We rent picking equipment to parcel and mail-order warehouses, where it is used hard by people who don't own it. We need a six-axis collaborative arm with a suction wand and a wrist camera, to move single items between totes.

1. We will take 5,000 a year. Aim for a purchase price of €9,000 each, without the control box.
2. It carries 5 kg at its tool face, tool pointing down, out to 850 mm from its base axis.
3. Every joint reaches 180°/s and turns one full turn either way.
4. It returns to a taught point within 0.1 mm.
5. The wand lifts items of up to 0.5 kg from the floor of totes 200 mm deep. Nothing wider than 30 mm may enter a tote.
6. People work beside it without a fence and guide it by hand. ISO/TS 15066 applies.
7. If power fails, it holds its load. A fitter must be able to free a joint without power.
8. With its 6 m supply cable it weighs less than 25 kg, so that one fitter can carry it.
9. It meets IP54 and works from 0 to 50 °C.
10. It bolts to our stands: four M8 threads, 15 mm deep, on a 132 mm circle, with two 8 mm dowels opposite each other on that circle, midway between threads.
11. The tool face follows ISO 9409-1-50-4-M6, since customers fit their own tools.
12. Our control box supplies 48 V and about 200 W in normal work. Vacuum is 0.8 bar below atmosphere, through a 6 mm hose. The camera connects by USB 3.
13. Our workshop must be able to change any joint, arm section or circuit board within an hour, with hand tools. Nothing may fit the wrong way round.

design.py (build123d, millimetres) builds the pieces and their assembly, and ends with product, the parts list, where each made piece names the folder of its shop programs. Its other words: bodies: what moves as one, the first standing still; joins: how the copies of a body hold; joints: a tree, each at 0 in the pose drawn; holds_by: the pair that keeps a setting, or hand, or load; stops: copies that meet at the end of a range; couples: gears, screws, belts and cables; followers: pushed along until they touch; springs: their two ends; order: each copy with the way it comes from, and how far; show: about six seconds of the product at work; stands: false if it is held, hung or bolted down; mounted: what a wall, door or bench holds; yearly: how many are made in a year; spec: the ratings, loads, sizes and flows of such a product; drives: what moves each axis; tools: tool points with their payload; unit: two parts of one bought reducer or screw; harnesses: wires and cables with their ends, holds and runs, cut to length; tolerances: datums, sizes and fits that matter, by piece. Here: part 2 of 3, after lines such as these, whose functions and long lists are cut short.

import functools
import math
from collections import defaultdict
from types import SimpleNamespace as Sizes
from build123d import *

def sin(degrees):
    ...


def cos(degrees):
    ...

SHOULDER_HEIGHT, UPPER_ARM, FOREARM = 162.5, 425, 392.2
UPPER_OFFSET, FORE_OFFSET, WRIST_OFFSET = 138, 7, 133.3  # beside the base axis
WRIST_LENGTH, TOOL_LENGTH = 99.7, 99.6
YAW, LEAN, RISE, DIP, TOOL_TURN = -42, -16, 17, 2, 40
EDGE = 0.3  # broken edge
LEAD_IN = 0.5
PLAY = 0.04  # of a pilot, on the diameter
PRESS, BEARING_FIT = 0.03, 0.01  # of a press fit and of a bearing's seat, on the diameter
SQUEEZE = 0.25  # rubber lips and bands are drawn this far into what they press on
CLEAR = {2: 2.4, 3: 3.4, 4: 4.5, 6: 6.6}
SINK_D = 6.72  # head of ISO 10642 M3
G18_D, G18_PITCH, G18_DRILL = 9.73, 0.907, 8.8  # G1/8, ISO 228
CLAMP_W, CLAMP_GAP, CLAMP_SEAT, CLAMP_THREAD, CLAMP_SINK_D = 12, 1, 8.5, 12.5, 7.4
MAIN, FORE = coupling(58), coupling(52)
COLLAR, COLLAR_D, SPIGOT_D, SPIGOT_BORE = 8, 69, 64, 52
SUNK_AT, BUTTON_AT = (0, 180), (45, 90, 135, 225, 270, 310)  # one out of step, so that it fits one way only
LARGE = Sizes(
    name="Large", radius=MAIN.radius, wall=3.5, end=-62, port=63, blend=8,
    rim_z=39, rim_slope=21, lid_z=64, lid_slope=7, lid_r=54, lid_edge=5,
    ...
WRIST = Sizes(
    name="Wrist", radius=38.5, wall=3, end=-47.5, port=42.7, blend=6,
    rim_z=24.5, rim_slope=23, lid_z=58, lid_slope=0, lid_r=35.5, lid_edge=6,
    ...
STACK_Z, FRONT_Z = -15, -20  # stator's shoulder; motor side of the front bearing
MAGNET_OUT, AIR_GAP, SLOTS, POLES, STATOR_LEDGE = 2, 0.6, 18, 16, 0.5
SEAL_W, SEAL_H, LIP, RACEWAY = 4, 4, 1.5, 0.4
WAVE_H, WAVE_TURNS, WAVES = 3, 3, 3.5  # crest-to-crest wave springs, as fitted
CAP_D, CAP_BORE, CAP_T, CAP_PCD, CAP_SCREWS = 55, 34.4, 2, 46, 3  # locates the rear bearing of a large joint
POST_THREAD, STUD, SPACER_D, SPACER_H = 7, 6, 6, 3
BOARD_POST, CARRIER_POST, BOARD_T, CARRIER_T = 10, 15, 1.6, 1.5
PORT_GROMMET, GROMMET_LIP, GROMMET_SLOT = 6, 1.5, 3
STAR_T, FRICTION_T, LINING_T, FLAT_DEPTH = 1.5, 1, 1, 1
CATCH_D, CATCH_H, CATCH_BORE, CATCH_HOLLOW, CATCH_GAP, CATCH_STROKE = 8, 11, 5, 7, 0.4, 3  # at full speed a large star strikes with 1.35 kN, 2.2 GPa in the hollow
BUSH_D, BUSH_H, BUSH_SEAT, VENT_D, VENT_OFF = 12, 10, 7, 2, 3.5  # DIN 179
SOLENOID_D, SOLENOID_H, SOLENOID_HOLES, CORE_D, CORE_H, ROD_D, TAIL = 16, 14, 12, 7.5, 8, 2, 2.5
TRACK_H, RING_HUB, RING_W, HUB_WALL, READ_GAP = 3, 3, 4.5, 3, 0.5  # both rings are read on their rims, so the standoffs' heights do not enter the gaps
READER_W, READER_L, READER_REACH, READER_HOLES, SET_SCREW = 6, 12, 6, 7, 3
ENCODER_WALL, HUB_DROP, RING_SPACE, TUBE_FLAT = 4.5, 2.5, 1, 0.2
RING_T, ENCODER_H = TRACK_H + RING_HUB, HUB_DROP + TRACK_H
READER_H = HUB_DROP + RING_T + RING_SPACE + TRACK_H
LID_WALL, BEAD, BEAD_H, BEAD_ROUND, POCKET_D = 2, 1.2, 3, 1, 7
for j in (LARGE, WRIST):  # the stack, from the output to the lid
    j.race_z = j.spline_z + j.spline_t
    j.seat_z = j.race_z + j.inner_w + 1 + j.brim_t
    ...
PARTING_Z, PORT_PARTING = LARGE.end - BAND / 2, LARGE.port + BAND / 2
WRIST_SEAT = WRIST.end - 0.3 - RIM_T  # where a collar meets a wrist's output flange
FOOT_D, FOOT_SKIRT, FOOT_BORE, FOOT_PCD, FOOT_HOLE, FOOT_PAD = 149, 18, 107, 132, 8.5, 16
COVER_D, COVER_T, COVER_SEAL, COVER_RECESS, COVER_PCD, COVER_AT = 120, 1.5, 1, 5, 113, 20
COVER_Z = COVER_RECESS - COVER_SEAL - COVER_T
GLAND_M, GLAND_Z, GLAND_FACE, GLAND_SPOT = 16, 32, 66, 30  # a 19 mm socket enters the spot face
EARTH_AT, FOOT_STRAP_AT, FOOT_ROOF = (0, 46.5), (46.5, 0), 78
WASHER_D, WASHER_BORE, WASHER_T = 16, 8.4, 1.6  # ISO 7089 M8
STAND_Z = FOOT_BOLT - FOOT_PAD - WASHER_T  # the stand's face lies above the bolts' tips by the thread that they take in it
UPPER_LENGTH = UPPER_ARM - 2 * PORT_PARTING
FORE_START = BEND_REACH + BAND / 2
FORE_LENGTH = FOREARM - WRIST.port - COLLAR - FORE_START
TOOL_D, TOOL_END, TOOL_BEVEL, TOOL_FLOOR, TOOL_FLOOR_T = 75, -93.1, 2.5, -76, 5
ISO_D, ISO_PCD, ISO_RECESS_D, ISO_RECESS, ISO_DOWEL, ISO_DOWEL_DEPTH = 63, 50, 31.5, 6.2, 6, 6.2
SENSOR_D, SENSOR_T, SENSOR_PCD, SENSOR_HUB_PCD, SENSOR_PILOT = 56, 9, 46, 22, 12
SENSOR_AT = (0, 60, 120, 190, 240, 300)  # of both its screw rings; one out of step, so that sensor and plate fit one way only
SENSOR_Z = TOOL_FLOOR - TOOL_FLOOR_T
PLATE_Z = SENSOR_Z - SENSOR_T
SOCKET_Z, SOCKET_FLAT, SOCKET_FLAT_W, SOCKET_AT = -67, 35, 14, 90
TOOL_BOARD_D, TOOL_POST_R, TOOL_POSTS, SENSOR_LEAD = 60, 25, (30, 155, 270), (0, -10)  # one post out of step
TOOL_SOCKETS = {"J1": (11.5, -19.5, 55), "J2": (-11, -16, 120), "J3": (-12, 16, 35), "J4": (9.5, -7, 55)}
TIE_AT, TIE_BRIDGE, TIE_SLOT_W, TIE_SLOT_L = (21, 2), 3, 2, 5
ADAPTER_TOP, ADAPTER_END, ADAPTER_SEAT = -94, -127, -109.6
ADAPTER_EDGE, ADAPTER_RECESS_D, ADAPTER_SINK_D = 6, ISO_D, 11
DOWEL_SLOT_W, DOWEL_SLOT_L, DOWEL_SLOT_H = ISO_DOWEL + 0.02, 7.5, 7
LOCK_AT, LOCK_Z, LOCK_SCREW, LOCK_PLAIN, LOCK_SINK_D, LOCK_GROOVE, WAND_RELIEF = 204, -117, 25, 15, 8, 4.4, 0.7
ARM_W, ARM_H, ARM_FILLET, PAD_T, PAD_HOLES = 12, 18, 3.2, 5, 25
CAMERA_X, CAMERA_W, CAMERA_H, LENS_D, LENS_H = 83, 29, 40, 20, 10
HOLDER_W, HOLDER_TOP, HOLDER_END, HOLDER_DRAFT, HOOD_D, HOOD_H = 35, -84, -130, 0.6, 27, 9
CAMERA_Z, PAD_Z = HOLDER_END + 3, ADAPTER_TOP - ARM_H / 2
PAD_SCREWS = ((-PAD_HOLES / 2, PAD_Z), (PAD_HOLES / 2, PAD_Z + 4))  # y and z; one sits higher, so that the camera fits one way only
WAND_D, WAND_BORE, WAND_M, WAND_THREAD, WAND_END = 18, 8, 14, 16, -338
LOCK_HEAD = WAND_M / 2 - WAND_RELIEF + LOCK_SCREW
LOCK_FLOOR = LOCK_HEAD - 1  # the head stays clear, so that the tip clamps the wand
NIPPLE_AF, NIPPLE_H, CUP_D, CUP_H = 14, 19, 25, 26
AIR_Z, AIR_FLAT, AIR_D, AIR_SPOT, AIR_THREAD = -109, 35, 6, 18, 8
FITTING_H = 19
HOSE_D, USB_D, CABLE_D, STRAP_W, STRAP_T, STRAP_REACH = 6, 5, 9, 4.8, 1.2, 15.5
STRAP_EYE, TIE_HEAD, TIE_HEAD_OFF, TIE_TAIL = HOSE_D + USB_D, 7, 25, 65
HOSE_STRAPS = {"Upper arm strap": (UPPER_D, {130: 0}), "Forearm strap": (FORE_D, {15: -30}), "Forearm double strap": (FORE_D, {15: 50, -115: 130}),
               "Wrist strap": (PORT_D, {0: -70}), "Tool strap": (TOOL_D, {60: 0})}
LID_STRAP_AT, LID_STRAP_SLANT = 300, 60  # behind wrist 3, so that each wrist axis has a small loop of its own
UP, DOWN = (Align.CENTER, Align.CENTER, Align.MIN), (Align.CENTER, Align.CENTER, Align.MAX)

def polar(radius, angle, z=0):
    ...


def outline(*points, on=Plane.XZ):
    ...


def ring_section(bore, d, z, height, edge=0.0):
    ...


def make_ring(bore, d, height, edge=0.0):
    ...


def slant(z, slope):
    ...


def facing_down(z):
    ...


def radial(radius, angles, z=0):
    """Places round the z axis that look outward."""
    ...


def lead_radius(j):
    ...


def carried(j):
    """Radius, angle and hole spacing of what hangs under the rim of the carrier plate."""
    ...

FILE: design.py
def make_tool_plate():
    r, recess, face, boss = (ISO_D - PLAY / 2) / 2, ISO_RECESS_D / 2, -TOOL_LENGTH, (SENSOR_PILOT - PLAY) / 2
    with BuildPart() as plate:
        revolve(outline((0, face + ISO_RECESS), (recess, face + ISO_RECESS), (recess, face + LEAD_IN), (recess + LEAD_IN, face), (r - LEAD_IN, face), (r, face + LEAD_IN),
                        (r, PLATE_Z), (boss, PLATE_Z), (boss, PLATE_Z + 2 - LEAD_IN), (boss - LEAD_IN, PLATE_Z + 2), (0, PLATE_Z + 2)), Axis.Z)
        with Locations(facing_down(face)):
            with PolarLocations(ISO_PCD / 2, 4, 45):
                Hole(6 / 2)
            with Locations((ISO_PCD / 2, 0)):  # blind, so that the dowel stays off the sensor's fixed rim
                Hole(ISO_DOWEL / 2, ISO_DOWEL_DEPTH)
        with Locations(facing_down(face + ISO_RECESS)), Locations([polar(SENSOR_HUB_PCD / 2, a) for a in SENSOR_AT]):
            CounterSinkHole(CLEAR[3] / 2, SINK_D / 2, counter_sink_angle=90)
    return plate.part


def make_tool_board():
    with BuildPart() as board:
        with BuildSketch():
            Circle(TOOL_BOARD_D / 2)
            with Locations([polar(TOOL_POST_R, a) for a in TOOL_POSTS]):
                Circle(3.2 / 2, mode=Mode.SUBTRACT)
            with Locations(SENSOR_LEAD):
                Circle(4, mode=Mode.SUBTRACT)
            *at, angle = TOOL_SOCKETS["J1"]
            with Locations(Pos(*at) * Rot(0, 0, angle) * Pos(3.7, 0)), GridLocations(0, 2.5, 1, 2):  # pegs of the Nano-Fit header
                Circle(1.7 / 2, mode=Mode.SUBTRACT)
            with Locations(TIE_AT), GridLocations(TIE_BRIDGE + TIE_SLOT_W, 0, 2, 1):  # a bridge for the tie of the bus wires
                SlotOverall(TIE_SLOT_L, TIE_SLOT_W, rotation=90, mode=Mode.SUBTRACT)
        extrude(amount=BOARD_T)
    return board.part


# ---- Picking tool
def make_tool_adapter():
    pad_x = CAMERA_X - HOLDER_W / 2
    with BuildPart() as adapter:
        with Locations((0, 0, ADAPTER_TOP)):
            Cylinder(TOOL_D / 2, ADAPTER_TOP - ADAPTER_END, align=DOWN)
        fillet(adapter.edges().sort_by(Axis.Z)[0], ADAPTER_EDGE)
        with BuildSketch(Plane.XY.offset(ADAPTER_TOP)) as arm:  # carries the camera
            Circle(TOOL_D / 2)
            Rectangle(pad_x, ARM_W, align=(Align.MIN, Align.CENTER))
            with Locations((pad_x - PAD_T / 2, 0)):
                RectangleRounded(PAD_T, HOLDER_W - 2, 1)
            fillet(arm.vertices().filter_by(lambda v: abs(abs(v.Y) - ARM_W / 2) < 0.01), ARM_FILLET)
        extrude(amount=-ARM_H)
        chamfer(adapter.edges().group_by(Axis.Z)[-1], EDGE)
        with Locations((0, 0, ADAPTER_TOP)):
            Cone(ADAPTER_RECESS_D / 2, ADAPTER_RECESS_D / 2 + LEAD_IN, LEAD_IN, align=DOWN, mode=Mode.SUBTRACT)
        with Locations((0, 0, -TOOL_LENGTH)):
            Cylinder(ADAPTER_RECESS_D / 2, 10, align=UP, mode=Mode.SUBTRACT)
        with BuildSketch(Plane.XY.offset(-TOOL_LENGTH)), Locations((ISO_PCD / 2, 0)):  # the recess centres, the dowel in its slot clocks
            SlotOverall(DOWEL_SLOT_L, DOWEL_SLOT_W)
        extrude(amount=-DOWEL_SLOT_H, mode=Mode.SUBTRACT)
        with Locations(facing_down(ADAPTER_END)):
            with PolarLocations(ISO_PCD / 2, 4, 45):
                CounterBoreHole(CLEAR[6] / 2, ADAPTER_SINK_D / 2, ADAPTER_SEAT - ADAPTER_END)
            CounterBoreHole((WAND_M - 1) / 2, WAND_M / 2, WAND_THREAD + 2, AIR_Z + 4 - ADAPTER_END)
        with Locations(radial(AIR_FLAT, [90], AIR_Z)):  # vacuum port, G1/8
            Cylinder(AIR_SPOT / 2, 10, align=UP, mode=Mode.SUBTRACT)
            Cylinder(G18_D / 2, AIR_THREAD, align=DOWN, mode=Mode.SUBTRACT)
            Cylinder(G18_DRILL / 2, AIR_THREAD + 3, align=DOWN, mode=Mode.SUBTRACT)
            Cylinder(AIR_D / 2, AIR_FLAT, align=DOWN, mode=Mode.SUBTRACT)
        with Locations([Plane.YZ.offset(pad_x).location * Pos(y, z) for y, z in PAD_SCREWS]):
            Hole(3 / 2, PAD_T)
        with Locations(radial(LOCK_FLOOR, [LOCK_AT], LOCK_Z)):  # the wand's lock screw
            Cylinder(LOCK_SINK_D / 2, 10, align=UP, mode=Mode.SUBTRACT)
            Cylinder(CLEAR[4] / 2, LOCK_PLAIN, align=DOWN, mode=Mode.SUBTRACT)
            Cylinder(4 / 2, LOCK_FLOOR, align=DOWN, mode=Mode.SUBTRACT)
    return adapter.part


def holder_skin():
    with BuildPart() as skin:
        with BuildSketch(Plane.XY.offset(HOLDER_TOP)):
            RectangleRounded(HOLDER_W + 0.4, HOLDER_W + 4.4, 3.5)
        extrude(amount=HOLDER_END - HOLDER_TOP, taper=HOLDER_DRAFT)
        fillet(skin.edges().group_by(Axis.Z)[0], 2.5)
        with Locations((0, 0, HOLDER_END)):
            Cone(HOOD_D / 2 - 0.2, HOOD_D / 2, HOOD_H, align=DOWN)
        fillet(skin.edges().sort_by(Axis.Z)[0], 1.5)
    return skin.part


def holder_core():
    with BuildPart() as core:
        with BuildSketch(Plane.XY.offset(HOLDER_TOP)):
            RectangleRounded(CAMERA_W + 1, CAMERA_W + 5.2, 1.5)
        extrude(amount=CAMERA_Z - HOLDER_TOP, taper=HOLDER_DRAFT)
        with Locations((0, 0, CAMERA_Z)):
            Cone(LENS_D / 2 + 0.5, LENS_D / 2 + 0.8, CAMERA_Z - HOLDER_END + HOOD_H, align=DOWN)
    return core.part


def make_camera_holder():
    with BuildPart() as holder:
        add(holder_skin())
        add(holder_core(), mode=Mode.SUBTRACT)
        with Locations(radial(HOLDER_W / 2, (0, 180), PAD_Z)):  # seats for the screw heads and for the adapter's pad
            Box(ARM_H + 1, 2 * HOLDER_W, 1, align=UP, mode=Mode.SUBTRACT)
        with Locations([Pos(0, y) * side for y, z in PAD_SCREWS for side in radial(HOLDER_W / 2, (0, 180), z)]):
            Hole((SPACER_D - 2 * PRESS) / 2, PAD_T)  # pressed-in spacers carry the screws' force through the plastic
    return holder.part


def make_wand():
    r, thread, top = WAND_D / 2, WAND_M / 2, ADAPTER_END + WAND_THREAD
    with BuildPart() as wand:
        revolve(outline((WAND_BORE / 2, top), (thread - WAND_RELIEF, top), (thread, top - WAND_RELIEF), (thread, ADAPTER_END),
                        (r, ADAPTER_END), (r, WAND_END + 1), (r - 1, WAND_END), (G18_D / 2, WAND_END), (G18_D / 2, WAND_END + 9), (G18_DRILL / 2, WAND_END + 9),
                        (G18_DRILL / 2, WAND_END + 12), (WAND_BORE / 2, WAND_END + 12.2)), Axis.Z)
        for z, width in ((ADAPTER_END, 2), (LOCK_Z - LOCK_GROOVE / 2, LOCK_GROOVE)):  # thread relief, and the seat of the lock screw
            revolve(ring_section(WAND_M - 2 * WAND_RELIEF, WAND_M, z, width), Axis.Z, mode=Mode.SUBTRACT)
    return wand.part


# ---- Bought: strain wave unit, motor, bearings, seals, brake and encoder parts
def make_flexspline(j):
    r, brim_z, brim_r, rim = j.pitch_d / 2, j.seat_z - j.brim_t, j.race_d / 2, (j.gear_d - PLAY / 2) / 2
    with BuildPart() as hat:
        revolve(outline((r - 0.6, j.spline_z + 0.5), (r, j.spline_z + 0.5), (r, brim_z), (rim, brim_z), (rim, j.seat_z - EDGE), (rim - EDGE, j.seat_z), (brim_r, j.seat_z),
                        (brim_r, brim_z + 0.6), (r - 0.6, brim_z + 0.6)), Axis.Z)
        with Locations((0, 0, j.seat_z)), PolarLocations(j.gear_pcd / 2, j.screws):
            Hole(CLEAR[j.screw] / 2)
    return hat.part


def make_circular_spline(j):
    with BuildPart() as spline:
        revolve(ring_section(j.pitch_d + 0.2, j.spline_d - PLAY / 2, j.spline_z, j.spline_t, EDGE), Axis.Z)
        with Locations((0, 0, j.race_z)), PolarLocations(j.spline_pcd / 2, j.screws):
            Hole(CLEAR[j.screw] / 2)
    return spline.part


def make_wave_generator(j):
    bore, r, low = j.nose_d / 2, j.pitch_d / 2 - 0.7, j.spline_z + 0.7
    with BuildPart() as cam:
        revolve(outline((bore, low), (r, low), (r, j.race_z), (bore + 1.2, j.race_z), (bore + 1.2, j.cam_z), (bore + 0.2, j.cam_z), (bore, j.cam_z - 0.2)), Axis.Z)
        with Locations((0, 0, j.race_z)), PolarLocations(j.puller_pcd / 2, 2):  # M3, for a puller that bears on the shaft's end
            Hole(3 / 2)
    return cam.part


def race(j, radius):
    """The 90 degree raceway of the crossed rollers."""
    z, half = j.outer_z + j.outer_w / 2, j.gear / 8
    return [(radius, z - half), (radius + half, z), (radius, z + half)]


def make_roller_inner_ring(j):
    bore, r, top = j.pitch_d / 2 + 1.2, j.race_d / 2 - 0.05, j.race_z + j.inner_w
    with BuildPart() as ring:
        revolve(outline((bore, j.race_z), (r, j.race_z), *race(j, r), (r, top), (bore, top)), Axis.Z)
        with Locations(facing_down(j.race_z)), PolarLocations(j.spline_pcd / 2, j.screws):
            Hole(j.screw / 2, 8)
    return ring.part


def make_roller_outer_ring(j):
    bore, r, top = j.race_d / 2, (j.gear_d - PLAY / 2) / 2, j.outer_z + j.outer_w
    with BuildPart() as ring:
        revolve(outline((r, j.outer_z), (bore, j.outer_z), *race(j, bore), (bore, top), (r, top)), Axis.Z)
        with Locations((0, 0, top)), PolarLocations(j.gear_pcd / 2, j.screws):
            Hole(CLEAR[j.screw] / 2)
    return ring.part


def make_stator(j):
    with BuildPart() as stator:
        revolve(ring_section(j.gap_d, j.stator_d - PLAY, 0, j.stack), Axis.Z)
        with PolarLocations(j.gap_d / 2, SLOTS):
            Box(2.4, 1.2, j.stack, align=UP, mode=Mode.SUBTRACT)
        with Locations((0, 0, j.stack / 2)), PolarLocations(lead_radius(j) - 0.2, SLOTS, 180 / SLOTS):  # a coil on each tooth
            Box((j.stator_d - j.gap_d) / 2 - 3.2, math.pi * j.gap_d / SLOTS - 0.4, j.stack + 2 * j.winding)
    return stator.part


def make_rotor(j):
    length = j.stack + 2 * MAGNET_OUT
    with BuildPart() as rotor:
        revolve(ring_section(j.rotor_bore, j.gap_d - 2 * AIR_GAP, 0, length, EDGE), Axis.Z)
        with PolarLocations(j.gap_d / 2 - AIR_GAP, POLES):
            Box(5, 0.6, length, align=UP, mode=Mode.SUBTRACT)
    return rotor.part


def ball_row(j, play=0.0):
    return Pos(0, 0, j.bearing_w / 2) * Torus(j.bearing_split / 2 + j.bearing_w / 4 - RACEWAY, j.bearing_w / 4 + play, mode=Mode.PRIVATE)


def make_bearing_inner_ring(j):
    with BuildPart() as ring:
        add(make_ring(j.shaft_d, j.bearing_split, j.bearing_w, EDGE))
        add(ball_row(j, 0.05), mode=Mode.SUBTRACT)
    return ring.part


def make_bearing_outer_ring(j):
    with BuildPart() as ring:
        add([make_ring(j.bearing_split + 0.1, j.bearing_d, j.bearing_w, EDGE), ball_row(j)])
    return ring.part


def make_shaft_seal(d):
    r = d / 2
    with BuildPart() as seal:  # the lip looks toward z = 0, at what it keeps back
        revolve(outline((r - SQUEEZE, 0.8), (r + 1, 0.4), (r + 1.4, SEAL_W - 1), (r + SEAL_H - 1, SEAL_W - 1), (r + SEAL_H - 1, 0), (r + SEAL_H, 0), (r + SEAL_H, SEAL_W - EDGE),
                        (r + SEAL_H - EDGE, SEAL_W), (r + 0.5, SEAL_W), (r - SQUEEZE, 1.4)), Axis.Z)
    return seal.part


def make_wave_spring(bore, d, sheet):
    turn, flanks = (WAVE_H + 0.2) / WAVE_TURNS, round(2 * WAVES) - 1  # its crests are drawn into what they press on
    tips = [min(max(k - 1, 0) // flanks, WAVE_TURNS - 1) * turn + k % 2 * (turn - sheet - 0.03) for k in range(flanks * WAVE_TURNS + 2)]
    path = [((k + t / 180) * 180 / WAVES, a + (b - a) * (1 - cos(t)) / 2) for k, (a, b) in enumerate(zip(tips, tips[1:])) for t in range(45 * bool(k), 181, 45)]
    edges = [Edge.make_spline([polar(r, angle, z) for angle, z in path], parameters=[angle for angle, _ in path]) for r in (bore / 2, d / 2)]
    with BuildPart() as spring:
        extrude(Face.make_surface_from_curves(*edges), sheet, dir=(0, 0, 1))
    return spring.part


def make_catch_bush():
    with BuildPart() as bush:
        revolve(ring_section(CATCH_D, BUSH_D + 0.02, 0, BUSH_H, EDGE), Axis.Z)  # F7 inside, n6 outside
    return bush.part


def make_circlip(j):
    r = j.clip_groove / 2
    with BuildPart() as clip:
        with BuildSketch():
            with Locations((0, 0.2 * j.clip_b)):
                Circle(r + 0.8 * j.clip_b)
            Rectangle(2.8 * j.clip_lug, 2 * r, align=(Align.CENTER, Align.MAX))
            Circle(r + j.clip_lug, mode=Mode.INTERSECT)
            Circle(r, mode=Mode.SUBTRACT)
            Rectangle(0.9 * j.clip_lug, 2 * r, align=(Align.CENTER, Align.MAX), mode=Mode.SUBTRACT)
            with Locations([polar(r + j.clip_lug / 2, a) for a in (-108, -72)]):
                Circle(0.85, mode=Mode.SUBTRACT)
        extrude(amount=j.clip_t)
    return clip.part


def make_encoder_ring(bore, radius):
    with BuildPart() as ring:  # the magnetic track on its rim, above a hub with a set screw
        revolve(ring_section(bore, 2 * radius, 0, RING_T, 0.1), Axis.Z)
        with Locations(radial(radius, [180], RING_HUB / 2)):
            Hole(2 / 2, radius)
    return ring.part


def make_encoder_case(j):
    with BuildPart() as case:  # it does not touch its ring; opposed heads cancel the cable tube's run-out and tilt
        revolve(ring_section(2 * (j.hub_r + READ_GAP), j.encoder_d, -ENCODER_H, ENCODER_H, EDGE), Axis.Z)
        with PolarLocations(j.encoder_pcd / 2, 3):
            Hole(2 / 2, 4)
    return case.part


def make_reader():
    with BuildPart() as reader:  # its foot reaches under the output encoder, and looks at the ring's rim
        Box(READER_W, READER_L, READER_H, align=DOWN)
        fillet(reader.edges().filter_by(Axis.Z), 1.5)
        with Locations((0, 0, -READER_H)):
            Box(READER_REACH, READER_HOLES, TRACK_H, align=(Align.MAX, Align.CENTER, Align.MIN))
        with GridLocations(0, READER_HOLES, 1, 2):
            Hole(2 / 2, 4)
    return reader.part


def make_solenoid():
    with BuildPart() as case:
        Cylinder(SOLENOID_D / 2, SOLENOID_H, align=DOWN)
        with Locations((0, 0, -1)):
            Cylinder(CORE_D / 2 + 0.05, CORE_H + CATCH_STROKE, align=DOWN, mode=Mode.SUBTRACT)
        Hole(ROD_D / 2 + 0.05)
        with GridLocations(0, SOLENOID_HOLES, 1, 2):
            Hole(2 / 2, 4)
    return case.part


def make_plunger():
    reach = BOARD_POST + BOARD_T + CARRIER_POST + BUSH_SEAT - CATCH_GAP - CATCH_H
    with BuildPart() as plunger:  # switched on: it holds the catch pin down; without power a finger on its tail does
        with Locations((0, 0, -1 - CATCH_STROKE)):
            Cylinder(CORE_D / 2, CORE_H, align=DOWN)
        with Locations((0, 0, -reach)):
            Cylinder(ROD_D / 2, reach + CARRIER_T + TAIL, align=UP)
    return plunger.part


def make_grommet(hole, grip):
    with BuildPart() as grommet:  # its slit is closed
        revolve(ring_section(grip, hole + 2 * GROMMET_LIP, -GROMMET_LIP, CARRIER_T + 2 * GROMMET_LIP, LEAD_IN), Axis.Z)
        revolve(ring_section(hole, hole + 6, 0, CARRIER_T), Axis.Z, mode=Mode.SUBTRACT)
    return grommet.part


# ---- Bought: fasteners
def make_screw(kind, m, length):
    head_d, head_h, key = {"ISO4762": {2: (3.8, 2, 1.5), 3: (5.5, 3, 2.5), 4: (7, 4, 3), 6: (10, 6, 5), 8: (13, 8, 6)}, "ISO7380": {3: (5.7, 1.65, 2)}, "ISO10642": {3: (SINK_D, 0, 2)}}[kind][m]
    r, head = m / 2, head_d / 2
    with BuildPart() as screw:
        with BuildSketch(Plane.XZ):
            with BuildLine():
                shank = [(0, head_h), (0, -length), (0.76 * r, -length), (r, 0.24 * r - length)]
                if kind == "ISO4762":
                    Polyline(*shank, (r, 0), (head, 0), (head, 0.9 * head_h), (0.9 * head, head_h), close=True)
                elif kind == "ISO10642":
                    Polyline(*shank, (r, r - head), (head, 0), close=True)
                else:
                    Polyline((1.3, head_h), *shank, (r, 0), (head, 0), (head, 0.25))
                    RadiusArc((1.3, head_h), (head, 0.25), 3.2)
            make_face()
        revolve(axis=Axis.Z)
        with BuildSketch(Plane.XY.offset(head_h)):
            RegularPolygon(key / 2, 6, major_radius=False)
        extrude(amount=-0.6 * key, mode=Mode.SUBTRACT)
    return screw.part


def make_set_screw():
    with BuildPart() as screw:
        Cylinder(2 / 2, SET_SCREW, align=DOWN)
        chamfer(screw.edges().sort_by(Axis.Z)[0], 0.24)
        with BuildSketch():
            RegularPolygon(0.9 / 2, 6, major_radius=False)
        extrude(amount=-1.2, mode=Mode.SUBTRACT)
    return screw.part


def make_standoff(length, stud):
    with BuildPart() as standoff:
        with BuildSketch():
            RegularPolygon(5.5 / 2, 6, major_radius=False, rotation=30)
        extrude(amount=length)
        Cylinder(3 / 2, stud, align=DOWN)
        with Locations((0, 0, length)):
            Hole(3 / 2, min(STUD, length - 0.5))
    return standoff.part


def make_dowel(d, length):
    with BuildPart() as dowel:
        Cylinder(d / 2, length, align=UP)
        chamfer(dowel.edges().filter_by(GeomType.CIRCLE), LEAD_IN)
    return dowel.part


# ---- Bought: gland, sensor, connector, camera, vacuum parts
def make_gland():
    with BuildPart() as gland:
        revolve(outline((CABLE_D / 2, -8), (GLAND_M / 2, -8), (GLAND_M / 2, 5.5), (10.6, 5.5), (10.6, 19), (7.6, 25), (CABLE_D / 2, 25)), Axis.Z)
        with BuildSketch():
            RegularPolygon(19 / 2, 6, major_radius=False)
            Circle(CABLE_D / 2, mode=Mode.SUBTRACT)
        extrude(amount=3.5)
    return gland.part


def make_force_sensor():
    with BuildPart() as sensor:  # its rim is screwed to the body, its hub carries the tool plate
        revolve(ring_section(SENSOR_PILOT, SENSOR_D - PLAY, 1 - SENSOR_T, SENSOR_T - 1, EDGE), Axis.Z)
        revolve(ring_section(SENSOR_PILOT, SENSOR_HUB_PCD + 14, -SENSOR_T, 2, EDGE), Axis.Z)
        with Locations([polar(SENSOR_PCD / 2, a) for a in SENSOR_AT]):
            Hole(3 / 2, 6.5)
        with Locations(facing_down(-SENSOR_T)), Locations([polar(SENSOR_HUB_PCD / 2, a) for a in SENSOR_AT]):
            Hole(3 / 2, 6.5)
    return sensor.part


def make_tool_connector():
    with BuildPart() as connector:  # with its dust cap on
        Cylinder(5, 9, align=UP)
        fillet(connector.edges().sort_by(Axis.Z)[-1], 2)
        Cylinder(8 / 2, 4, align=DOWN)
    return connector.part


def make_camera():
    with BuildPart() as camera:
        Box(CAMERA_W, CAMERA_W + 4, CAMERA_H, align=UP)
        chamfer(camera.edges().filter_by(Axis.Z), 1)
        Cylinder(LENS_D / 2, LENS_H, align=DOWN)
        with Locations((0, 0, -LENS_H)):
            Cone(LENS_D / 2 - 2, 4, 2, align=UP, mode=Mode.SUBTRACT)
        with Locations([Plane.YZ.offset(-CAMERA_W / 2).location * Pos(y, z - CAMERA_Z) for y, z in PAD_SCREWS]):
            Hole(CLEAR[3] / 2)
    return camera.part


def make_cup_fitting():
    with BuildPart() as fitting:
        with BuildSketch():
            RegularPolygon(NIPPLE_AF / 2, 6, major_radius=False)
        extrude(amount=-NIPPLE_H)
        Cylinder(G18_D / 2, 7.5, align=UP)
        Cylinder(4.5, NIPPLE_H + 6, align=DOWN)
        Hole(2.5)
    return fitting.part


def make_suction_cup():
    r = CUP_D / 2
    outside = [(7.5, -6), (r - 2.5, -9), (r - 2.5, -10.5), (7.5, -13), (r - 1.5, -16), (r - 1.5, -17.5), (7.5, -20.5), (r, -CUP_H)]
    with BuildPart() as cup:
        revolve(outline((4.5, -6), (4.5, 0), (7.5, 0), *outside, *[(x - 1.5, z) for x, z in reversed(outside)]), Axis.Z)
    return cup.part


def make_hose_fitting():
    with BuildPart() as fitting:
        with BuildSketch():
            RegularPolygon(13 / 2, 6, major_radius=False)
        extrude(amount=5)
        Cylinder(G18_D / 2, 6, align=DOWN)
        Cylinder(11.8 / 2, FITTING_H - 2.5, align=UP)
        Cylinder(5, FITTING_H, align=UP)
        with Locations((0, 0, FITTING_H)):
            CounterBoreHole(4.5 / 2, HOSE_D / 2, FITTING_H - 2)
    return fitting.part


def strap_eyes(d, eyes):
    """Where the hose and the camera cable lie on a tube of this diameter, with z along them."""
    return [Rot(0, 0, angle) * Pos(d / 2 + STRAP_T + STRAP_EYE / 2, 0) * Rot(slant, 0, 0) for angle, slant in eyes.items()]


def make_hose_strap(d, eyes, tail=0):
    with BuildPart() as strap:
        revolve(ring_section(d, d + 2 * STRAP_T, -STRAP_W / 2, STRAP_W), Axis.Z)
        if tail:  # its head lies beside the first eye, and the tail hangs from it uncut
            with Locations(Rot(0, 0, max(eyes) + TIE_HEAD_OFF) * Pos(d / 2, 0)):
                Box(STRAP_W, TIE_HEAD, TIE_HEAD, align=(Align.MIN, Align.CENTER, Align.CENTER))
                with Locations(Pos(STRAP_W / 2, 0) * Rot(0, 0, -2 * TIE_HEAD_OFF)):
                    Box(STRAP_T, tail, STRAP_W, align=(Align.CENTER, Align.MIN, Align.CENTER))
        with Locations(strap_eyes(d, eyes)):
            Cylinder(STRAP_EYE / 2 + STRAP_T - 0.2, STRAP_W)
            Cylinder(STRAP_EYE / 2 - 0.05, STRAP_W, mode=Mode.SUBTRACT)
    return strap.part


def screwed_eye(d, slant=90):
    return Pos(STRAP_REACH, 0, -d / 2) * Rot(slant, 0, 0)


def make_screwed_strap(eye, slant=90):
    with BuildPart() as strap:
        with BuildSketch():
            Circle(SPACER_D / 2)
            Rectangle(STRAP_REACH, STRAP_W, align=(Align.MIN, Align.CENTER))
            Circle(CLEAR[3] / 2, mode=Mode.SUBTRACT)
        extrude(amount=STRAP_T)
        with Locations(screwed_eye(eye, slant)):
            Cylinder(eye / 2 + STRAP_T - 0.2, STRAP_W)
            Cylinder(eye / 2 + 0.05, STRAP_W, mode=Mode.SUBTRACT)
    return strap.part


# ---- Where the joints stand
def frame(origin, z, x):
    return Plane(origin=origin, x_dir=x, z_dir=z).location


def point(place, *local):
    return list((place * Pos(*local)).position)


def way(place, *local):
    return list((place * Pos(*local)).position - place.position)


UPWARD, FORWARD = Vector(0, 0, 1), Vector(polar(1, YAW))
SIDEWAYS = UPWARD.cross(FORWARD)
ALONG_UPPER = UPWARD * cos(LEAN) + FORWARD * sin(LEAN)
ALONG_FORE = FORWARD * cos(RISE) + UPWARD * sin(RISE)
ALONG_WRIST = FORWARD * cos(DIP) - UPWARD * sin(DIP)
TOOL_BACK = ALONG_WRIST.cross(SIDEWAYS)
AT_BASE = UPWARD * (STAND_Z + SHOULDER_HEIGHT)
AT_SHOULDER = AT_BASE + SIDEWAYS * UPPER_OFFSET
AT_ELBOW = AT_SHOULDER + ALONG_UPPER * UPPER_ARM
AT_BEND = AT_ELBOW - SIDEWAYS * (UPPER_OFFSET - FORE_OFFSET)
AT_WRIST_1 = AT_BEND + ALONG_FORE * FOREARM
AT_WRIST_2 = AT_WRIST_1 + SIDEWAYS * (WRIST_OFFSET - FORE_OFFSET)
AT_WRIST_3 = AT_WRIST_2 + ALONG_WRIST * WRIST_LENGTH
LINKS = ["foot", "shoulder link", "upper arm", "forearm", "wrist link 1", "wrist link 2", "tool"]


def joint(number, name, size, origin, lid, port, key, axis):
    """home: the link that the housing belongs to; out: the link on its output flange."""
    on, moves = LINKS[number - 1], LINKS[number]
    home, out = (moves, on) if number <= 2 else (on, moves)
    return Sizes(name=name, size=size, axis=axis, on=on, moves=moves, home=home, out=out, place=frame(origin, lid, port), output=frame(origin, lid, key), parts={})


JOINTS = BASE, SHOULDER, ELBOW, WRIST_1, WRIST_2, WRIST_3 = [
    joint(1, "base", LARGE, AT_BASE, UPWARD, SIDEWAYS, FORWARD, UPWARD),
    joint(2, "shoulder", LARGE, AT_SHOULDER, SIDEWAYS, ALONG_UPPER, UPWARD, SIDEWAYS),
    joint(3, "elbow", LARGE, AT_ELBOW, SIDEWAYS, -ALONG_UPPER, ALONG_FORE, SIDEWAYS),
    joint(4, "wrist 1", WRIST, AT_WRIST_1, -SIDEWAYS, -ALONG_FORE, -ALONG_WRIST, SIDEWAYS),
    joint(5, "wrist 2", WRIST, AT_WRIST_2, -ALONG_WRIST, -SIDEWAYS, TOOL_BACK, ALONG_WRIST),
    joint(6, "wrist 3", WRIST, AT_WRIST_3, TOOL_BACK, -ALONG_WRIST, ALONG_WRIST * cos(TOOL_TURN) + SIDEWAYS * sin(TOOL_TURN), -TOOL_BACK)]
STAND = Pos(0, 0, STAND_Z)
FOOT = STAND * Rot(0, 0, YAW)
UPPER_TUBE = frame(AT_SHOULDER + ALONG_UPPER * PORT_PARTING, ALONG_UPPER, SIDEWAYS)
BEND = frame(AT_BEND, -SIDEWAYS, ALONG_FORE)
FORE_TUBE = frame(AT_BEND + ALONG_FORE * FORE_START, ALONG_FORE, -SIDEWAYS)
END_RING = FORE_TUBE * facing_down(FORE_LENGTH).location
TOOL = WRIST_3.output
GLAND = FOOT * radial(GLAND_FACE, [180], GLAND_Z)[0]
SOCKET = TOOL * radial(SOCKET_FLAT, [SOCKET_AT], SOCKET_Z)[0]
AIR_PORT = TOOL * radial(AIR_FLAT, [90], AIR_Z)[0]
CAMERA = TOOL * Pos(CAMERA_X, 0, CAMERA_Z)
FLIP = Rot(180, 0, 0)
FOOT_STRAP = FOOT * Pos(*FOOT_STRAP_AT, FOOT_ROOF) * Rot(0, 180, 0)

# ---- Every copy, with its body, its joins and its step in the order
places, bodies, joins, order = defaultdict(list), {link: [] for link in LINKS}, [], []


def put(piece, body, place):
    places[piece].append(place)
    bodies.setdefault(body, []).append(f"{piece}-{len(places[piece])}")
    return bodies[body][-1]


def step(copies, place, side=1, travel=120):
    """The copies come in along the z of that place, from above or below."""
    return {"put": copies if isinstance(copies, list) else [copies], "from": way(place, 0, 0, side), "travel": travel}


def screws(piece, body, spots, travel=60):
    return step([put(piece, body, spot) for spot in spots], spots[0], 1, travel)


def hold(strap, eye):
    return {"by": strap, "at": list(eye.position), "along": way(eye, 0, 0, 1)}


def circle(place, d, count, start=0):
    return [place * Rot(0, 0, start + k * 360 / count) * Pos(d / 2, 0) for k in range(count)]

def build_joint(at):
    """One joint module, built aside."""
    j, parts, rotor = at.size, at.parts, f"{at.name} rotor"

    def part(kind, body, z=0, turn=Location()):
        parts[kind] = put(f"{j.name} {kind}", body, (at.output if body == at.out else at.place) * Pos(0, 0, z) * turn)
        return parts[kind]

    def above(copies):
        return step(copies, at.place)

    def below(copies):
        return step(copies, at.place, -1)

    def posts(z):
        return [at.place * Rot(0, 0, a) * Pos(j.post_r, 0, z) for a in j.posts]

    def set_screw(body, flat_r, z):
        return screws("Set screw M2x3", body, [at.place * radial(flat_r + SET_SCREW, [j.flats_at], z)[0]], 10)

    flats, level = Rot(0, 0, j.flats_at + 180), at.output.inverse() * at.place
    housing = parts["housing"] = put("Long wrist housing" if at is WRIST_2 else f"{j.name} housing", at.home, at.place)
    front, rear = ([part("bearing inner ring", rotor, z), part("bearing outer ring", at.home, z)] for z in (FRONT_Z - j.bearing_w, j.rear_z))
    order.append({"group": rotor, "steps": [
        {"put": [part("motor shaft", rotor, 0, flats)]}, above(part("motor rotor", rotor, STACK_Z - MAGNET_OUT)), above(part("rotor nut", rotor, j.nut_z)), below(front),
        *([above(rear)] if j is WRIST else [])]})
    order.append({"group": f"{at.name} output", "steps": [
        {"put": [part("output flange", at.out)]}, above(part("nose seal", at.out, j.spline_z, FLIP)), below(part("cable tube", at.out, 0, level * flats))]})

    deck = at.place * Pos(0, 0, j.carrier_z)
    steps = [{"put": [part("carrier plate", at.home, j.carrier_z)]},
             below(part("output encoder", at.home, j.carrier_z)),
             screws("Screw M2x4", at.home, circle(deck * Pos(0, 0, CARRIER_T), j.encoder_pcd, 3))]
    for piece, (kind, (radius, angle, apart)) in zip(("Motor reader", "Brake solenoid"), carried(j).items()):
        spot = deck * Rot(0, 0, angle) * Pos(radius, 0)
        unit = [parts.setdefault(kind, put(piece, at.home, spot))]
        if kind == "solenoid":
            unit.append(parts.setdefault("plunger", put("Solenoid plunger", f"{at.name} plunger", spot)))
        steps += [below(unit), screws("Screw M2x4", at.home, [spot * Pos(0, y, CARRIER_T) for y in (-apart / 2, apart / 2)])]
    order.append({"group": f"{at.name} carrier", "steps": steps})

    at.catch = at.place * Pos(polar(j.catch_r, j.catch_at, j.deck_z - BUSH_SEAT))
    parts.update(bush=put("Catch bush", at.home, at.catch), spring=put("Catch spring", at.home, at.catch), catch=put("Catch pin", f"{at.name} catch", at.catch * Pos(0, 0, CATCH_GAP)))
    dowels = [put("Carrier dowel", at.home, at.place * Pos(polar(j.post_r, a, j.sleeve_z))) for a in j.dowels]
    steps = [{"put": [part("end shield", at.home)]}, above(parts["bush"]), above(dowels)]
    if j is LARGE:
        steps += [below(rear), below(part("bearing cap", at.home, j.rear_z - CAP_T)),
                  screws("Button screw M3x8", at.home, circle(at.place * Pos(0, 0, j.rear_z - CAP_T) * FLIP, CAP_PCD, CAP_SCREWS))]
    order.append({"group": f"{at.name} shield", "steps": steps})
    washers = [part("friction washer", rotor, z, flats) for z in (j.deck_z + WAVE_H, j.clip_z - FRICTION_T)]
    linings = [part("brake lining", rotor, z) for z in (j.star_z - LINING_T, j.star_z + STAR_T)]
    order.append({"group": f"{at.name} joint", "steps": [
        {"put": [housing]},
        below(part("shaft seal", at.home, j.seal_z)),
        above(part("motor stator", at.home, STACK_Z, Rot(0, 0, j.leads_at - 180 / SLOTS))),
        above(part("preload spring", at.home, j.spring_z)),
        above(f"@{rotor}"),
        below(part("wave generator", rotor)),  # the shaft's other end stands on the press table, and the bearings are still free to slide
        above(f"@{at.name} shield"),  # in a large joint a stepped sleeve presses shield and inner ring together, with the shaft's nose on the table
        screws("Shield standoff", at.home, posts(j.deck_z)),
        # the gear centres itself on the turning cam, within the play of its pilot, and is then screwed down
        below([part("flexspline", at.home), part("crossed roller outer ring", at.home), part("crossed roller inner ring", at.out), part("circular spline", at.out)]),
        screws("Screw M4x25" if j is LARGE else "Screw M3x20", at.home, circle(at.place * Pos(0, 0, j.outer_z) * FLIP, j.gear_pcd, j.screws)),
        *([below(part("joint seal", at.home, j.end))] if j is WRIST else []),
        below(f"@{at.name} output"),
        screws("Screw M4x20" if j is LARGE else "Screw M3x16", at.out, circle(at.output * Pos(0, 0, j.spline_z - j.web) * FLIP, j.spline_pcd, j.screws)),
        *map(above, (parts["spring"], parts["catch"], part("brake collar", rotor), part("brake spring", rotor, j.deck_z), washers[0], linings[0],
                     part("brake star", f"{at.name} star", j.star_z, Rot(0, 0, j.catch_at + 180 / j.star_arms)), linings[1], washers[1])),
        {"put": [part("circlip", rotor, j.clip_z, flats)], "in_place": "opened"},
        above(part("motor encoder ring", rotor, j.motor_ring_z, flats)),
        set_screw(rotor, j.flat_r, j.motor_ring_z + RING_HUB / 2),
        above(part("output encoder hub", at.out, j.carrier_z - HUB_DROP - RING_T, level * flats)),  # flush with the tube's end
        set_screw(at.out, j.tube_d / 2 - TUBE_FLAT, j.carrier_z - ENCODER_H - RING_HUB / 2),
        above(part("drive board", at.home, j.board_z)),  # over the rings, which stay on when a board is changed
        screws("Standoff M3x15", at.home, posts(j.board_z + BOARD_T)),
        above(f"@{at.name} carrier"),  # on its dowels; output encoder and reader are then set to foils on their rings, and their screws tightened
        above([put(f"Standoff M3x{length}", at.home, spot) for length, spot in zip(j.posts.values(), posts(j.carrier_z + CARRIER_T))])]})
    at.last = order[-1]["steps"][-1]["put"][-1]
    at.grips = {"shaft": deck, "port": deck * Pos(j.sleeve_r + 1, 0)}
    # the sleeved wires from the elbow are as thick as those of the large joints
    parts.update(shaft=put(f"{j.name} grommet", at.home, deck), port=put(f"{'Large' if at is WRIST_1 else j.name} port grommet", at.home, at.grips["port"]))
    # glue: retaining compound under stator and rotor, which also locks the nut
    joins.extend([parts[a], parts[b], how] for a, b, how in (
        ("motor stator", "housing", "glue"), ("shaft seal", "housing", "press"), ("joint seal", "housing", "press"), ("nose seal", "output flange", "press"),
        ("cable tube", "output flange", "press"), ("wave generator", "motor shaft", "press"), ("motor rotor", "motor shaft", "glue"), ("rotor nut", "motor rotor", "glue"),
        ("bush", "end shield", "press"), ("end shield", "housing", "press")) if a in parts)
    joins.extend([dowel, parts["end shield"], "press"] for dowel in dowels)
    joins.extend([bearing[0], parts["motor shaft"], "press"] for bearing in (front, rear))
    joins.extend([lining, washer, "glue"] for lining, washer in zip(linings, washers))


def clamp(size, body, place, *flanges):
    """Two clamp halves and two screws round this parting plane; the flat ring waits, stretched, on the link beside them, and is slid over."""
    c = MAIN if size == "Large" else FORE
    side = place * Rot(-90, 0, 0)
    halves = [put(f"{size} tapped clamp", body, place * Rot(0, 0, 180)), put(f"{size} bored clamp", body, place)]
    order.extend([step(halves[0], side, -1, 70), step(halves[1], side, 1, 70), screws("Screw M4x20", body, [side * Pos(x, 0, CLAMP_SEAT) for x in (-c.screw, c.screw)]),
                  {"put": [put(f"{size} flat ring", body, place)], "in_place": "opened"}])
    joins.extend([half, flange, "clamp"] for half in halves for flange in flanges)


def screw_ring(body, place):
    """The radial screws of a wrist connection, countersunk ones first; then the slit ring, and the flat ring that waited on the housing."""
    for piece, angles in (("Countersunk screw M3x8", SUNK_AT), ("Button screw M3x8", BUTTON_AT)):
        order.extend(screws(piece, body, [place * spot], 12) for spot in radial(COLLAR_D / 2, angles))
    order.extend({"put": [put(piece, body, place)], "in_place": "opened"} for piece in ("Slide ring", "Wrist flat ring"))


def weld_tube(piece, body, *ends):
    tube, rings = put(piece, body, ends[0][1]), [put(ring, body, place) for ring, place in ends]
    order.append({"group": piece.lower(), "steps": [{"put": [tube]}, *(step(ring, place, -1, 20) for ring, (_, place) in zip(rings, ends))]})
    joins.extend([ring, tube, "weld"] for ring in rings)  # TIG with 5356 wire, which anodises like the tube


def close_lid(at):
    j = at.size
    gasket = put(f"{j.name} gasket", at.home, at.place * slant(j.rim_z, j.rim_slope).location)
    joins.append([gasket, at.parts["housing"], "glue"])  # self-adhesive
    order.append(step([at.parts[grommet] for grommet in at.grips], at.place, 1, 10))  # laid round the wires, and pushed home
    order.extend([step(gasket, at.place, 1, 60), step(put(f"{j.name} lid", at.home, at.place), at.place, 1, 60)])
    seats = {a: at.place * Rot(0, 0, a) * Pos(j.post_r, 0, j.carrier_z + CARRIER_T + post + LID_WALL) for a, post in j.posts.items()}
    if at is WRIST_3:
        at.strap = seats.pop(LID_STRAP_AT)
        order.extend([step(put("Lid strap", at.home, at.strap), at.strap, 1, 20), screws("Button screw M3x8", at.home, [at.strap * Pos(0, 0, STRAP_T)], 20)])
    order.append(screws("Button screw M3x6", at.home, list(seats.values()), 20))


for at in JOINTS:
    build_joint(at)

weld_tube("Upper tube", "upper arm", ("Upper flare ring", UPPER_TUBE), ("Upper flare ring", UPPER_TUBE * facing_down(UPPER_LENGTH).location))
weld_tube("Forearm tube", "forearm", ("Forearm flare ring", FORE_TUBE), ("Forearm end ring", END_RING))
order += [{"group": "tool flange", "steps": [
              {"put": [put("Tool body", "tool", TOOL)]},
              step(put("Force sensor", "tool", TOOL * Pos(0, 0, SENSOR_Z)), TOOL, -1),
              screws("Button screw M3x10", "tool", [TOOL * Pos(polar(SENSOR_PCD / 2, a, TOOL_FLOOR)) for a in SENSOR_AT]),
              step(put("Tool flange plate", "tool", TOOL), TOOL, -1),
              screws("Countersunk screw M3x8", "tool", [TOOL * Pos(0, 0, ISO_RECESS - TOOL_LENGTH) * FLIP * Pos(polar(SENSOR_HUB_PCD / 2, a)) for a in SENSOR_AT]),
              step([put("Spacer M3x3", "tool", TOOL * Pos(polar(TOOL_POST_R, a, TOOL_FLOOR))) for a in TOOL_POSTS], TOOL),
              step(put("Tool board", "tool", TOOL * Pos(0, 0, TOOL_FLOOR + SPACER_H)), TOOL),
              screws("Button screw M3x8", "tool", [TOOL * Pos(polar(TOOL_POST_R, a, TOOL_FLOOR + SPACER_H + BOARD_T)) for a in TOOL_POSTS]),
              step(put("Tool connector", "tool", SOCKET), SOCKET, 1, 20)]},
          {"put": [put("Foot", "foot", FOOT)]},
          step(put("Cable gland", "foot", GLAND), GLAND, 1, 30),
          screws("Earth screw", "foot", [FOOT * Pos(*EARTH_AT, FOOT_ROOF - 0.8) * FLIP], 90),
          step(put("Foot strap", "foot", FOOT_STRAP), FOOT_STRAP, 1, 90),
          screws("Button screw M3x6", "foot", [FOOT_STRAP * Pos(0, 0, STRAP_T)], 90),
          step("@base joint", BASE.place, 1, 40)]
clamp("Large", "foot", BASE.output * Pos(0, 0, PARTING_Z) * Rot(0, 0, 180), "Foot-1", BASE.parts["output flange"])
order.append(step("@shoulder joint", SHOULDER.place, 1, 40))
clamp("Large", "shoulder link", SHOULDER.output * Pos(0, 0, PARTING_Z), BASE.parts["housing"], SHOULDER.parts["output flange"])
order.append(step("@upper tube", UPPER_TUBE, 1, 40))
clamp("Large", "upper arm", UPPER_TUBE, SHOULDER.parts["housing"], "Upper flare ring-1")
order.append(step("@elbow joint", UPPER_TUBE, 1, 40))
clamp("Large", "upper arm", UPPER_TUBE * Pos(0, 0, UPPER_LENGTH), ELBOW.parts["housing"], "Upper flare ring-2")
order.append(step(put("Elbow bend", "forearm", BEND), BEND, 1, 40))
clamp("Large", "forearm", ELBOW.output * Pos(0, 0, PARTING_Z), "Elbow bend-1", ELBOW.parts["output flange"])
order.append(step("@forearm tube", FORE_TUBE, 1, 40))
clamp("Forearm", "forearm", FORE_TUBE, "Elbow bend-1", "Forearm flare ring-1")
order.append(step("@wrist 1 joint", FORE_TUBE, 1, 40))
screw_ring("forearm", END_RING * Pos(0, 0, -COLLAR / 2))
for at, group in ((WRIST_1, "@wrist 2 joint"), (WRIST_2, "@wrist 3 joint"), (WRIST_3, "@tool flange")):
    order.append(step(group, at.place, -1, 40))
    screw_ring(at.out, at.output * Pos(0, 0, WRIST_SEAT - COLLAR / 2))
for at in JOINTS:
    close_lid(at)
CAMERA_SIDES = OUTER_SIDE, _ = [TOOL * Pos(CAMERA_X, 0) * side for side in radial(HOLDER_W / 2, (0, 180), PAD_Z)]
CAMERA_SPOTS = [[TOOL * Pos(CAMERA_X, y) * radial(HOLDER_W / 2, [angle], z)[0] for y, z in PAD_SCREWS] for angle in (0, 180)]
spacers = [[put("Spacer M3x3", "tool", spot * Pos(0, 0, -SPACER_H)) for spot in spots] for spots in CAMERA_SPOTS]
order += [step(put("Foot gasket", "foot", FOOT * Pos(0, 0, COVER_Z + COVER_T)), FOOT, -1, 20),
          step(put("Foot cover", "foot", FOOT * Pos(0, 0, COVER_Z)), FOOT, -1, 20),
          screws("Button screw M3x8", "foot", circle(FOOT * Pos(0, 0, COVER_Z) * FLIP, COVER_PCD, 4, COVER_AT), 20),
          step(put("Tool dowel", "tool", TOOL * Pos(ISO_PCD / 2, 0, -TOOL_LENGTH - 6)), TOOL, -1, 20),
          step(put("Tool adapter", "tool", TOOL), TOOL, -1, 20),
          screws("Screw M6x16", "tool", circle(TOOL * Pos(0, 0, ADAPTER_SEAT) * FLIP, ISO_PCD, 4, 45)),
          step(put("Hose fitting", "tool", AIR_PORT), AIR_PORT, 1, 20),
          step(put("Wand", "tool", TOOL), TOOL, -1, 20),
          screws("Screw M4x25", "tool", [TOOL * radial(LOCK_HEAD, [LOCK_AT], LOCK_Z)[0]]),
          step([put("Cup fitting", "tool", TOOL * Pos(0, 0, WAND_END)), put("Suction cup", "tool", TOOL * Pos(0, 0, WAND_END - NIPPLE_H))], TOOL, -1, 20),
          {"group": "camera", "steps": [{"put": [put("Camera holder", "tool", TOOL * Pos(CAMERA_X, 0))]}, step(put("Camera", "tool", CAMERA), TOOL, 1, 60),
                                        *(step(two, side, 1, 10) for two, side in zip(spacers, CAMERA_SIDES))]},
          step("@camera", OUTER_SIDE, 1, 20),
          screws("Screw M3x40", "tool", CAMERA_SPOTS[0])]
NICHES = circle(FOOT * Pos(0, 0, FOOT_PAD), FOOT_PCD, 4, 45)
order.extend(screws(piece, "foot", [spot * Pos(0, 0, z)], 35) for piece, z in (("Foot washer", 0), ("Screw M8x30", WASHER_T)) for spot in NICHES)
STAND_BOLTS = [copy for copy in bodies["foot"] if copy.startswith("Screw M8x30")]
joins.extend([spacer, "Camera holder-1", "press"] for two in spacers for spacer in two)
joins.append(["Tool dowel-1", "Tool flange plate-1", "press"])  # m6 in H7 is only a drive fit; the hole's floor and the adapter shut the dowel in
joins.append(["Wand-1", "Tool adapter-1", "glue"])  # thread sealant: it holds the vacuum
joins.append(["Foot gasket-1", "Foot-1", "glue"])  # self-adhesive
joins.extend([piece, "Force sensor-1", "glue"] for piece in ("Tool body-1", "Tool flange plate-1"))  # non-setting jointing compound: it keeps water out
STRAPS = {"Lid strap": hold("Lid strap-1", WRIST_3.strap * screwed_eye(STRAP_EYE, LID_STRAP_SLANT))}
for piece, body, on, place in (("Upper arm strap", "upper arm", "Upper tube-1", UPPER_TUBE * Pos(0, 0, 165)),
                               ("Forearm strap", "forearm", "Forearm tube-1", FORE_TUBE * Pos(0, 0, 42)),
                               ("Forearm double strap", "forearm", "Forearm tube-1", FORE_TUBE * Pos(0, 0, 225)),
                               ("Wrist strap", "wrist link 1", WRIST_2.parts["housing"], frame(AT_WRIST_2 - SIDEWAYS * 60, SIDEWAYS, TOOL_BACK)),
                               ("Tool strap", "tool", "Tool body-1", TOOL * Pos(0, 0, TOOL_END + 5))):  # keeps the hose's drag off the force sensor
    strap = put(piece, body, place)
    for name, eye in zip((piece, f"{piece}, rear"), strap_eyes(*HOSE_STRAPS[piece])):
        STRAPS[name] = hold(strap, place * eye)
    order.append({"put": [strap], "in_place": "tied"})
    joins.append([strap, on, "tie"])

# ---- Wiring
# +48V   from the control box by the base cable, 4.2 A typical and 12 A for a second; the box holds a slow 10 A fuse and the braking resistor;
#        up to the elbow each pole is three AWG22, each in a contact of its own
#        the stop button slows the drives, then the box's contactors open, and every brake drops in
# +48VW  from a slow 5 A fuse on the elbow's board, 4 A at the wrists' rated power: each pole is two AWG22, and from wrist 1 to the tool two AWG26
# +48VB  from a 0.75 A fuse on each drive board: the brake solenoid, 0.53 A for 0.2 s to pull in, then held by pulses at 17%
#        in a power cut a running motor keeps the bus up and its catch out, until the bridge has braked it to a quarter of full speed
# +3V3   from a converter on each board, 0.25 A: processors, RS-485 transceiver, encoders, force sensor
# +24V   from a converter on the tool board, 0.6 A: the M8 tool connector; off until 12 or 24 V is chosen, and in every reset
# +5V    from the vision computer by the camera's active USB 3 cable, 0.6 A: its AWG20 power cores lose 4.8% over its 6 m, of which 3.9 lie on the arm
# Each drive board: J1 power and J7 data through the hollow shaft, J2 power and J8 data through the port, J3 motor (three half bridges), J4 motor encoder,
#        J5 output encoder, J6 brake (two low-side switches in series); J9, on the large board, the fused power to the wrists
# Tool board: J1 power, J2 force sensor, J3 tool connector, J4 data
POWER, DATA = {"+48V": "red", "GND": "black"}, {"RS485_A": "white", "RS485_B": "brown"}
MOTOR_NETS, BRAKE_NETS = {"PHASE_U": "red", "PHASE_V": "white", "PHASE_W": "black"}, {"+48VB": "red", "BRAKE": "blue"}
ENCODER_NETS = {kind: {"+3V3": "red", "GND": "black", f"{kind}_MA": "yellow", f"{kind}_SLO": "green"} for kind in ("MOTOR", "OUTPUT")}
SENSOR_NETS = {"+3V3": "red", "GND": "black", "FT_SCK": "yellow", "FT_MISO": "green", "FT_MOSI": "blue", "FT_CS": "white"}
TOOL_NETS = {"AI2": "white", "AI3": "brown", "DI1": "green", "DI0": "yellow", "+24V": "grey", "DO1": "pink", "DO0": "blue", "GND": "red"}
LARGE.leads = {"J1": 55, "J2": 34, "J3": 75, "J4": 40, "J5": 35, "J6": 30, "J7": 50, "J8": 40, "J9": 55}
WRIST.leads = {"J1": 42, "J2": 33, "J3": 65, "J4": 30, "J5": 62, "J6": 30, "J7": 38, "J8": 35}
# Each run of the bus: free length, amps, gauge, and wires to a pole. A full turn twists 2950 degrees a metre into a large cable tube and 3610 into a wrist's,
# so each pole is split into wires that bear that within the tube alone: AWG22 bears 2990, and AWG26 3950
BUS_RUNS = [Sizes(length=length, amps=amps, gauge=gauge, split=split) for length, amps, gauge, split in (
    (215, 10, 22, 3), (192, 10, 22, 3), (425, 10, 22, 3), (580, 4, 22, 2), (180, 2.8, 26, 2), (152, 1.6, 26, 2), (142, 0.4, 26, 2))]


def wires(nets, size, amps, skin="silicone"):
    return [[net, f"a.{pin}", f"b.{pin}", f"{size} {colour} {skin}", amps] for pin, (net, colour) in enumerate(nets.items(), 1)]


def poles(run):
    """Pin, net and colour of each power wire: plus on the odd pins of its plug, the return on the even ones."""
    return [(pin, *pole) for pin, pole in enumerate([*POWER.items()] * run.split, 1)]


def bus_wires(run, plus):
    """Fine-stranded power wires that lie loose side by side, and the data pair, twisted from plug to plug with a lay of 15 mm."""
    return [*([plus if pin % 2 else net, f"a.{pin}", f"b.{pin}", f"AWG{run.gauge} {colour} PTFE flex", round(run.amps / run.split, 2)] for pin, net, colour in poles(run)),
            *([net, f"data a.{pin}", f"data b.{pin}", f"AWG26 {colour} PTFE flex, twisted pair", 0.06] for pin, (net, colour) in enumerate(DATA.items(), 1))]


def leads(name, unit, place, at, out, via, board, socket, conductors, after, plugged=None):
    """The wires and the plug that a bought unit comes with."""
    return {"name": name, "after": after, "runs": [["a", *via, "b"]], "wires": conductors,
            "ends": {"a": {"on": unit, "by": "lead", "at": point(place, *at), "out": way(place, *out), "row": way(place, out[1], not out[1], 0)},
                     "b": {"board": board, "ref": socket, "keyed": "by length", "after": plugged or after}}}


def joint_leads(at):
    j, parts = at.size, at.parts
    board, last, edge, (plug_r, plug_at) = parts["drive board"], at.last, j.board_d / 2 - 1.5, j.sockets["J3"]
    way_up = [(lead_radius(j) + 5, j.leads_at, j.deck_z - 2), (edge, j.leads_at, j.board_z - 2), (edge - 1, j.leads_at, j.plug_z), (plug_r, (j.leads_at + plug_at) / 2, j.plug_z + 8)]
    yield leads(f"{at.name} motor", parts["motor stator"], at.place * Rot(0, 0, j.leads_at), (lead_radius(j), 0, STACK_Z + j.stack + j.winding), (0.6, 0, 1),
                [j.leads["J3"], *(point(at.place, *polar(*p)) for p in way_up)], board, "J3", wires(MOTOR_NETS, *(("AWG18", 7) if j is LARGE else ("AWG22", 1.7))),
                parts["motor stator"], last)  # shield and board are slotted from the rim, and come down beside these leads
    deck = at.place * Pos(0, 0, j.carrier_z)
    side = math.copysign(1, j.sockets["J6"][1] - j.catch_at)
    for name, kind, socket, place, start, out, nets, amps in (
            ("motor encoder", "reader", "J4", Rot(0, 0, j.reader_at), (j.reader_r + READER_W / 2, 0, -1.5), (1, 0, 0), ENCODER_NETS["MOTOR"], 0.04),
            ("output encoder", "output encoder", "J5", Rot(0, 0, j.sockets["J5"][1]), (j.encoder_d / 2, 0, -3), (1, 0, 0), ENCODER_NETS["OUTPUT"], 0.04),
            ("brake solenoid", "solenoid", "J6", Rot(0, 0, j.catch_at), (j.solenoid_r, side * SOLENOID_D / 2, -2), (0, side, 0), BRAKE_NETS, 0.53)):
        after = board if socket == "J5" and j is WRIST else last  # that socket lies deep, and is plugged before the carrier comes down
        yield leads(f"{at.name} {name}", parts[kind], deck * place, start, out, [j.leads[socket]], board, socket, wires(nets, "AWG30", amps), after)


def bus_end(at, grommet, sockets, *onward):
    """From the power and data plugs in an arch to the grommet that grips the wires, and the points of their way on."""
    j, grip = at.size, at.grips[grommet]
    arches = [(grip.position + (at.place * Pos(polar(*j.sockets[socket], j.carrier_z))).position) / 2 + Vector(*way(grip, 0, 0, 10)) for socket in sockets]
    return Sizes(plugs=[{"board": at.parts["drive board"], "ref": socket, "keyed": "by length"} for socket in sockets],
                 hold={"by": at.parts[grommet], "at": point(grip, 0, 0, CARRIER_T / 2), "along": way(grip, 0, 0, 1), "after": at.parts[grommet]},
                 tails=[[j.leads[socket], list(arch)] for socket, arch in zip(sockets, arches)], way=[point(at.place, *p) for p in onward])


def through_shaft(at):
    return bus_end(at, "shaft", ("J9" if at is ELBOW else "J1", "J7"), (0, 0, 0), (0, 0, at.size.hub_z))


def through_port(at):
    """Down the board's notch, past the motor and out of the port."""
    return bus_end(at, "port", ("J2", "J8"), (at.size.sleeve_r + 3.5, 0, at.size.sleeve_z + 4), (at.size.port, 0, 1))


def bus(number, start, end, *between):
    """A finished harness in a braided sleeve, which keeps it off the tube's mouth. Its plugs pass the cable tube and the next joint's port one after the other."""
    run, sides = BUS_RUNS[number], {"a": start, "b": end}
    return {"name": f"bus to {JOINTS[number].name if number < 6 else 'tool'}", "after": f"@{JOINTS[min(number, 5)].name} joint",
            "ends": {kind + name: plug for name, side in sides.items() for kind, plug in zip(("", "data "), side.plugs)},
            "holds": {f"grip {name}": side.hold for name, side in sides.items()}, "wires": bus_wires(run, "+48VW>+48V" if number == 3 else "+48V"),
            "runs": [{"via": ["grip a", run.length, *start.way, *between, *end.way[::-1], "grip b"], "cover": "braid"},
                     *([name, *side.tails[0], f"grip {name}"] for name, side in sides.items()),
                     *({"via": [f"data {name}", *side.tails[1], f"grip {name}"], "cover": "twisted"} for name, side in sides.items())]}


def foot_plugs(side):
    """One half of the two plug pairs behind the foot's cover, where the base cable parts from the base joint. Both pass the gland's tapped hole."""
    return [{"on": "Foot-1", "by": plug, "at": point(FOOT, *polar(FOOT_BORE / 2 - 3.5, angle, GLAND_Z + 8)), "out": [0, 0, side], "row": way(FOOT, *polar(1, angle + 90))}
            for plug, angle in (("Micro-Fit 2x3", 300), ("Micro-Fit 2", 280))]


def over_stand(*via):
    """A run whose points are measured from the stand's face."""
    return [point(STAND, *stop) if isinstance(stop, list) else stop for stop in via]


BASE_CORES = [*((net, f"{colour} AWG20", f"b.{pin}", round(BUS_RUNS[0].amps / BUS_RUNS[0].split, 2)) for pin, net, colour in poles(BUS_RUNS[0])),
              *((net, f"{colour} AWG24", f"data b.{pin}", 0.06) for pin, (net, colour) in enumerate(DATA.items(), 1)), ("PE", "green-yellow 0.75 mm2", "earth.1", 0)]
FOOT_END = Sizes(plugs=foot_plugs(1), hold=hold("Foot strap-1", FOOT_STRAP * screwed_eye(LARGE.grip)),
                 tails=[[68], [80]], way=[point(FOOT, *p) for p in ((25, 18, 68), (8, 12, 56), (0, 0, 72))])
TOOL_DECK = TOOL * Pos(0, 0, TOOL_FLOOR + SPACER_H + BOARD_T)
TOOL_BUS_END = Sizes(plugs=[{"board": "Tool board-1", "ref": "J1", "out": way(TOOL, *polar(1, TOOL_SOCKETS["J1"][2]))}, {"board": "Tool board-1", "ref": "J4"}],
                     hold={"tie": "Tool board-1", "at": point(TOOL_DECK, *TIE_AT, 1.7), "along": way(TOOL, 0, -1, 0)},
                     tails=[[25], [26]], way=[point(TOOL_DECK, *p) for p in ((17, 9, 3.5), (8, 8, 6))])
# Each loop has slack for a full turn each way: wound tight, the base's takes 865, the elbow's 550, and the wrists' 415, 440 and 375
HOSE_RUNS = [["cell", 1080, [-110, -95, 150], [-170, -115, 280], [-215, -30, 315], [-185, 60, 245], [-115, 115, 140], [-45, 138, 165], [-5, 135, 265], "Upper arm strap"],
             ["Upper arm strap", 610, [-35, 140, 450], [-85, 120, 495], [-135, 60, 555], [-135, -5, 598], [-85, -20, 602], "Forearm strap"],
             ["Forearm strap", 215, [30, -100, 575], "Forearm double strap"],
             ["Forearm double strap", 122, [108, -150, 675], [122, -138, 704], [130, -105, 708], "Forearm double strap, rear"],
             ["Forearm double strap, rear", 590, [125, -25, 670], [130, 85, 670], [170, 130, 680], [200, 65, 700], [200, -55, 725], "Wrist strap"],
             ["Wrist strap", 510, [265, -65, 740], [280, 10, 660], [310, 90, 635], [365, 35, 680], [385, -45, 720], "Lid strap"],
             ["Lid strap", 520, [335, -35, 710], [335, 55, 695], [365, 135, 685], [385, 45, 670], [380, -50, 645], "Tool strap"]]
harnesses = [
    *(harness for at in JOINTS for harness in joint_leads(at)),
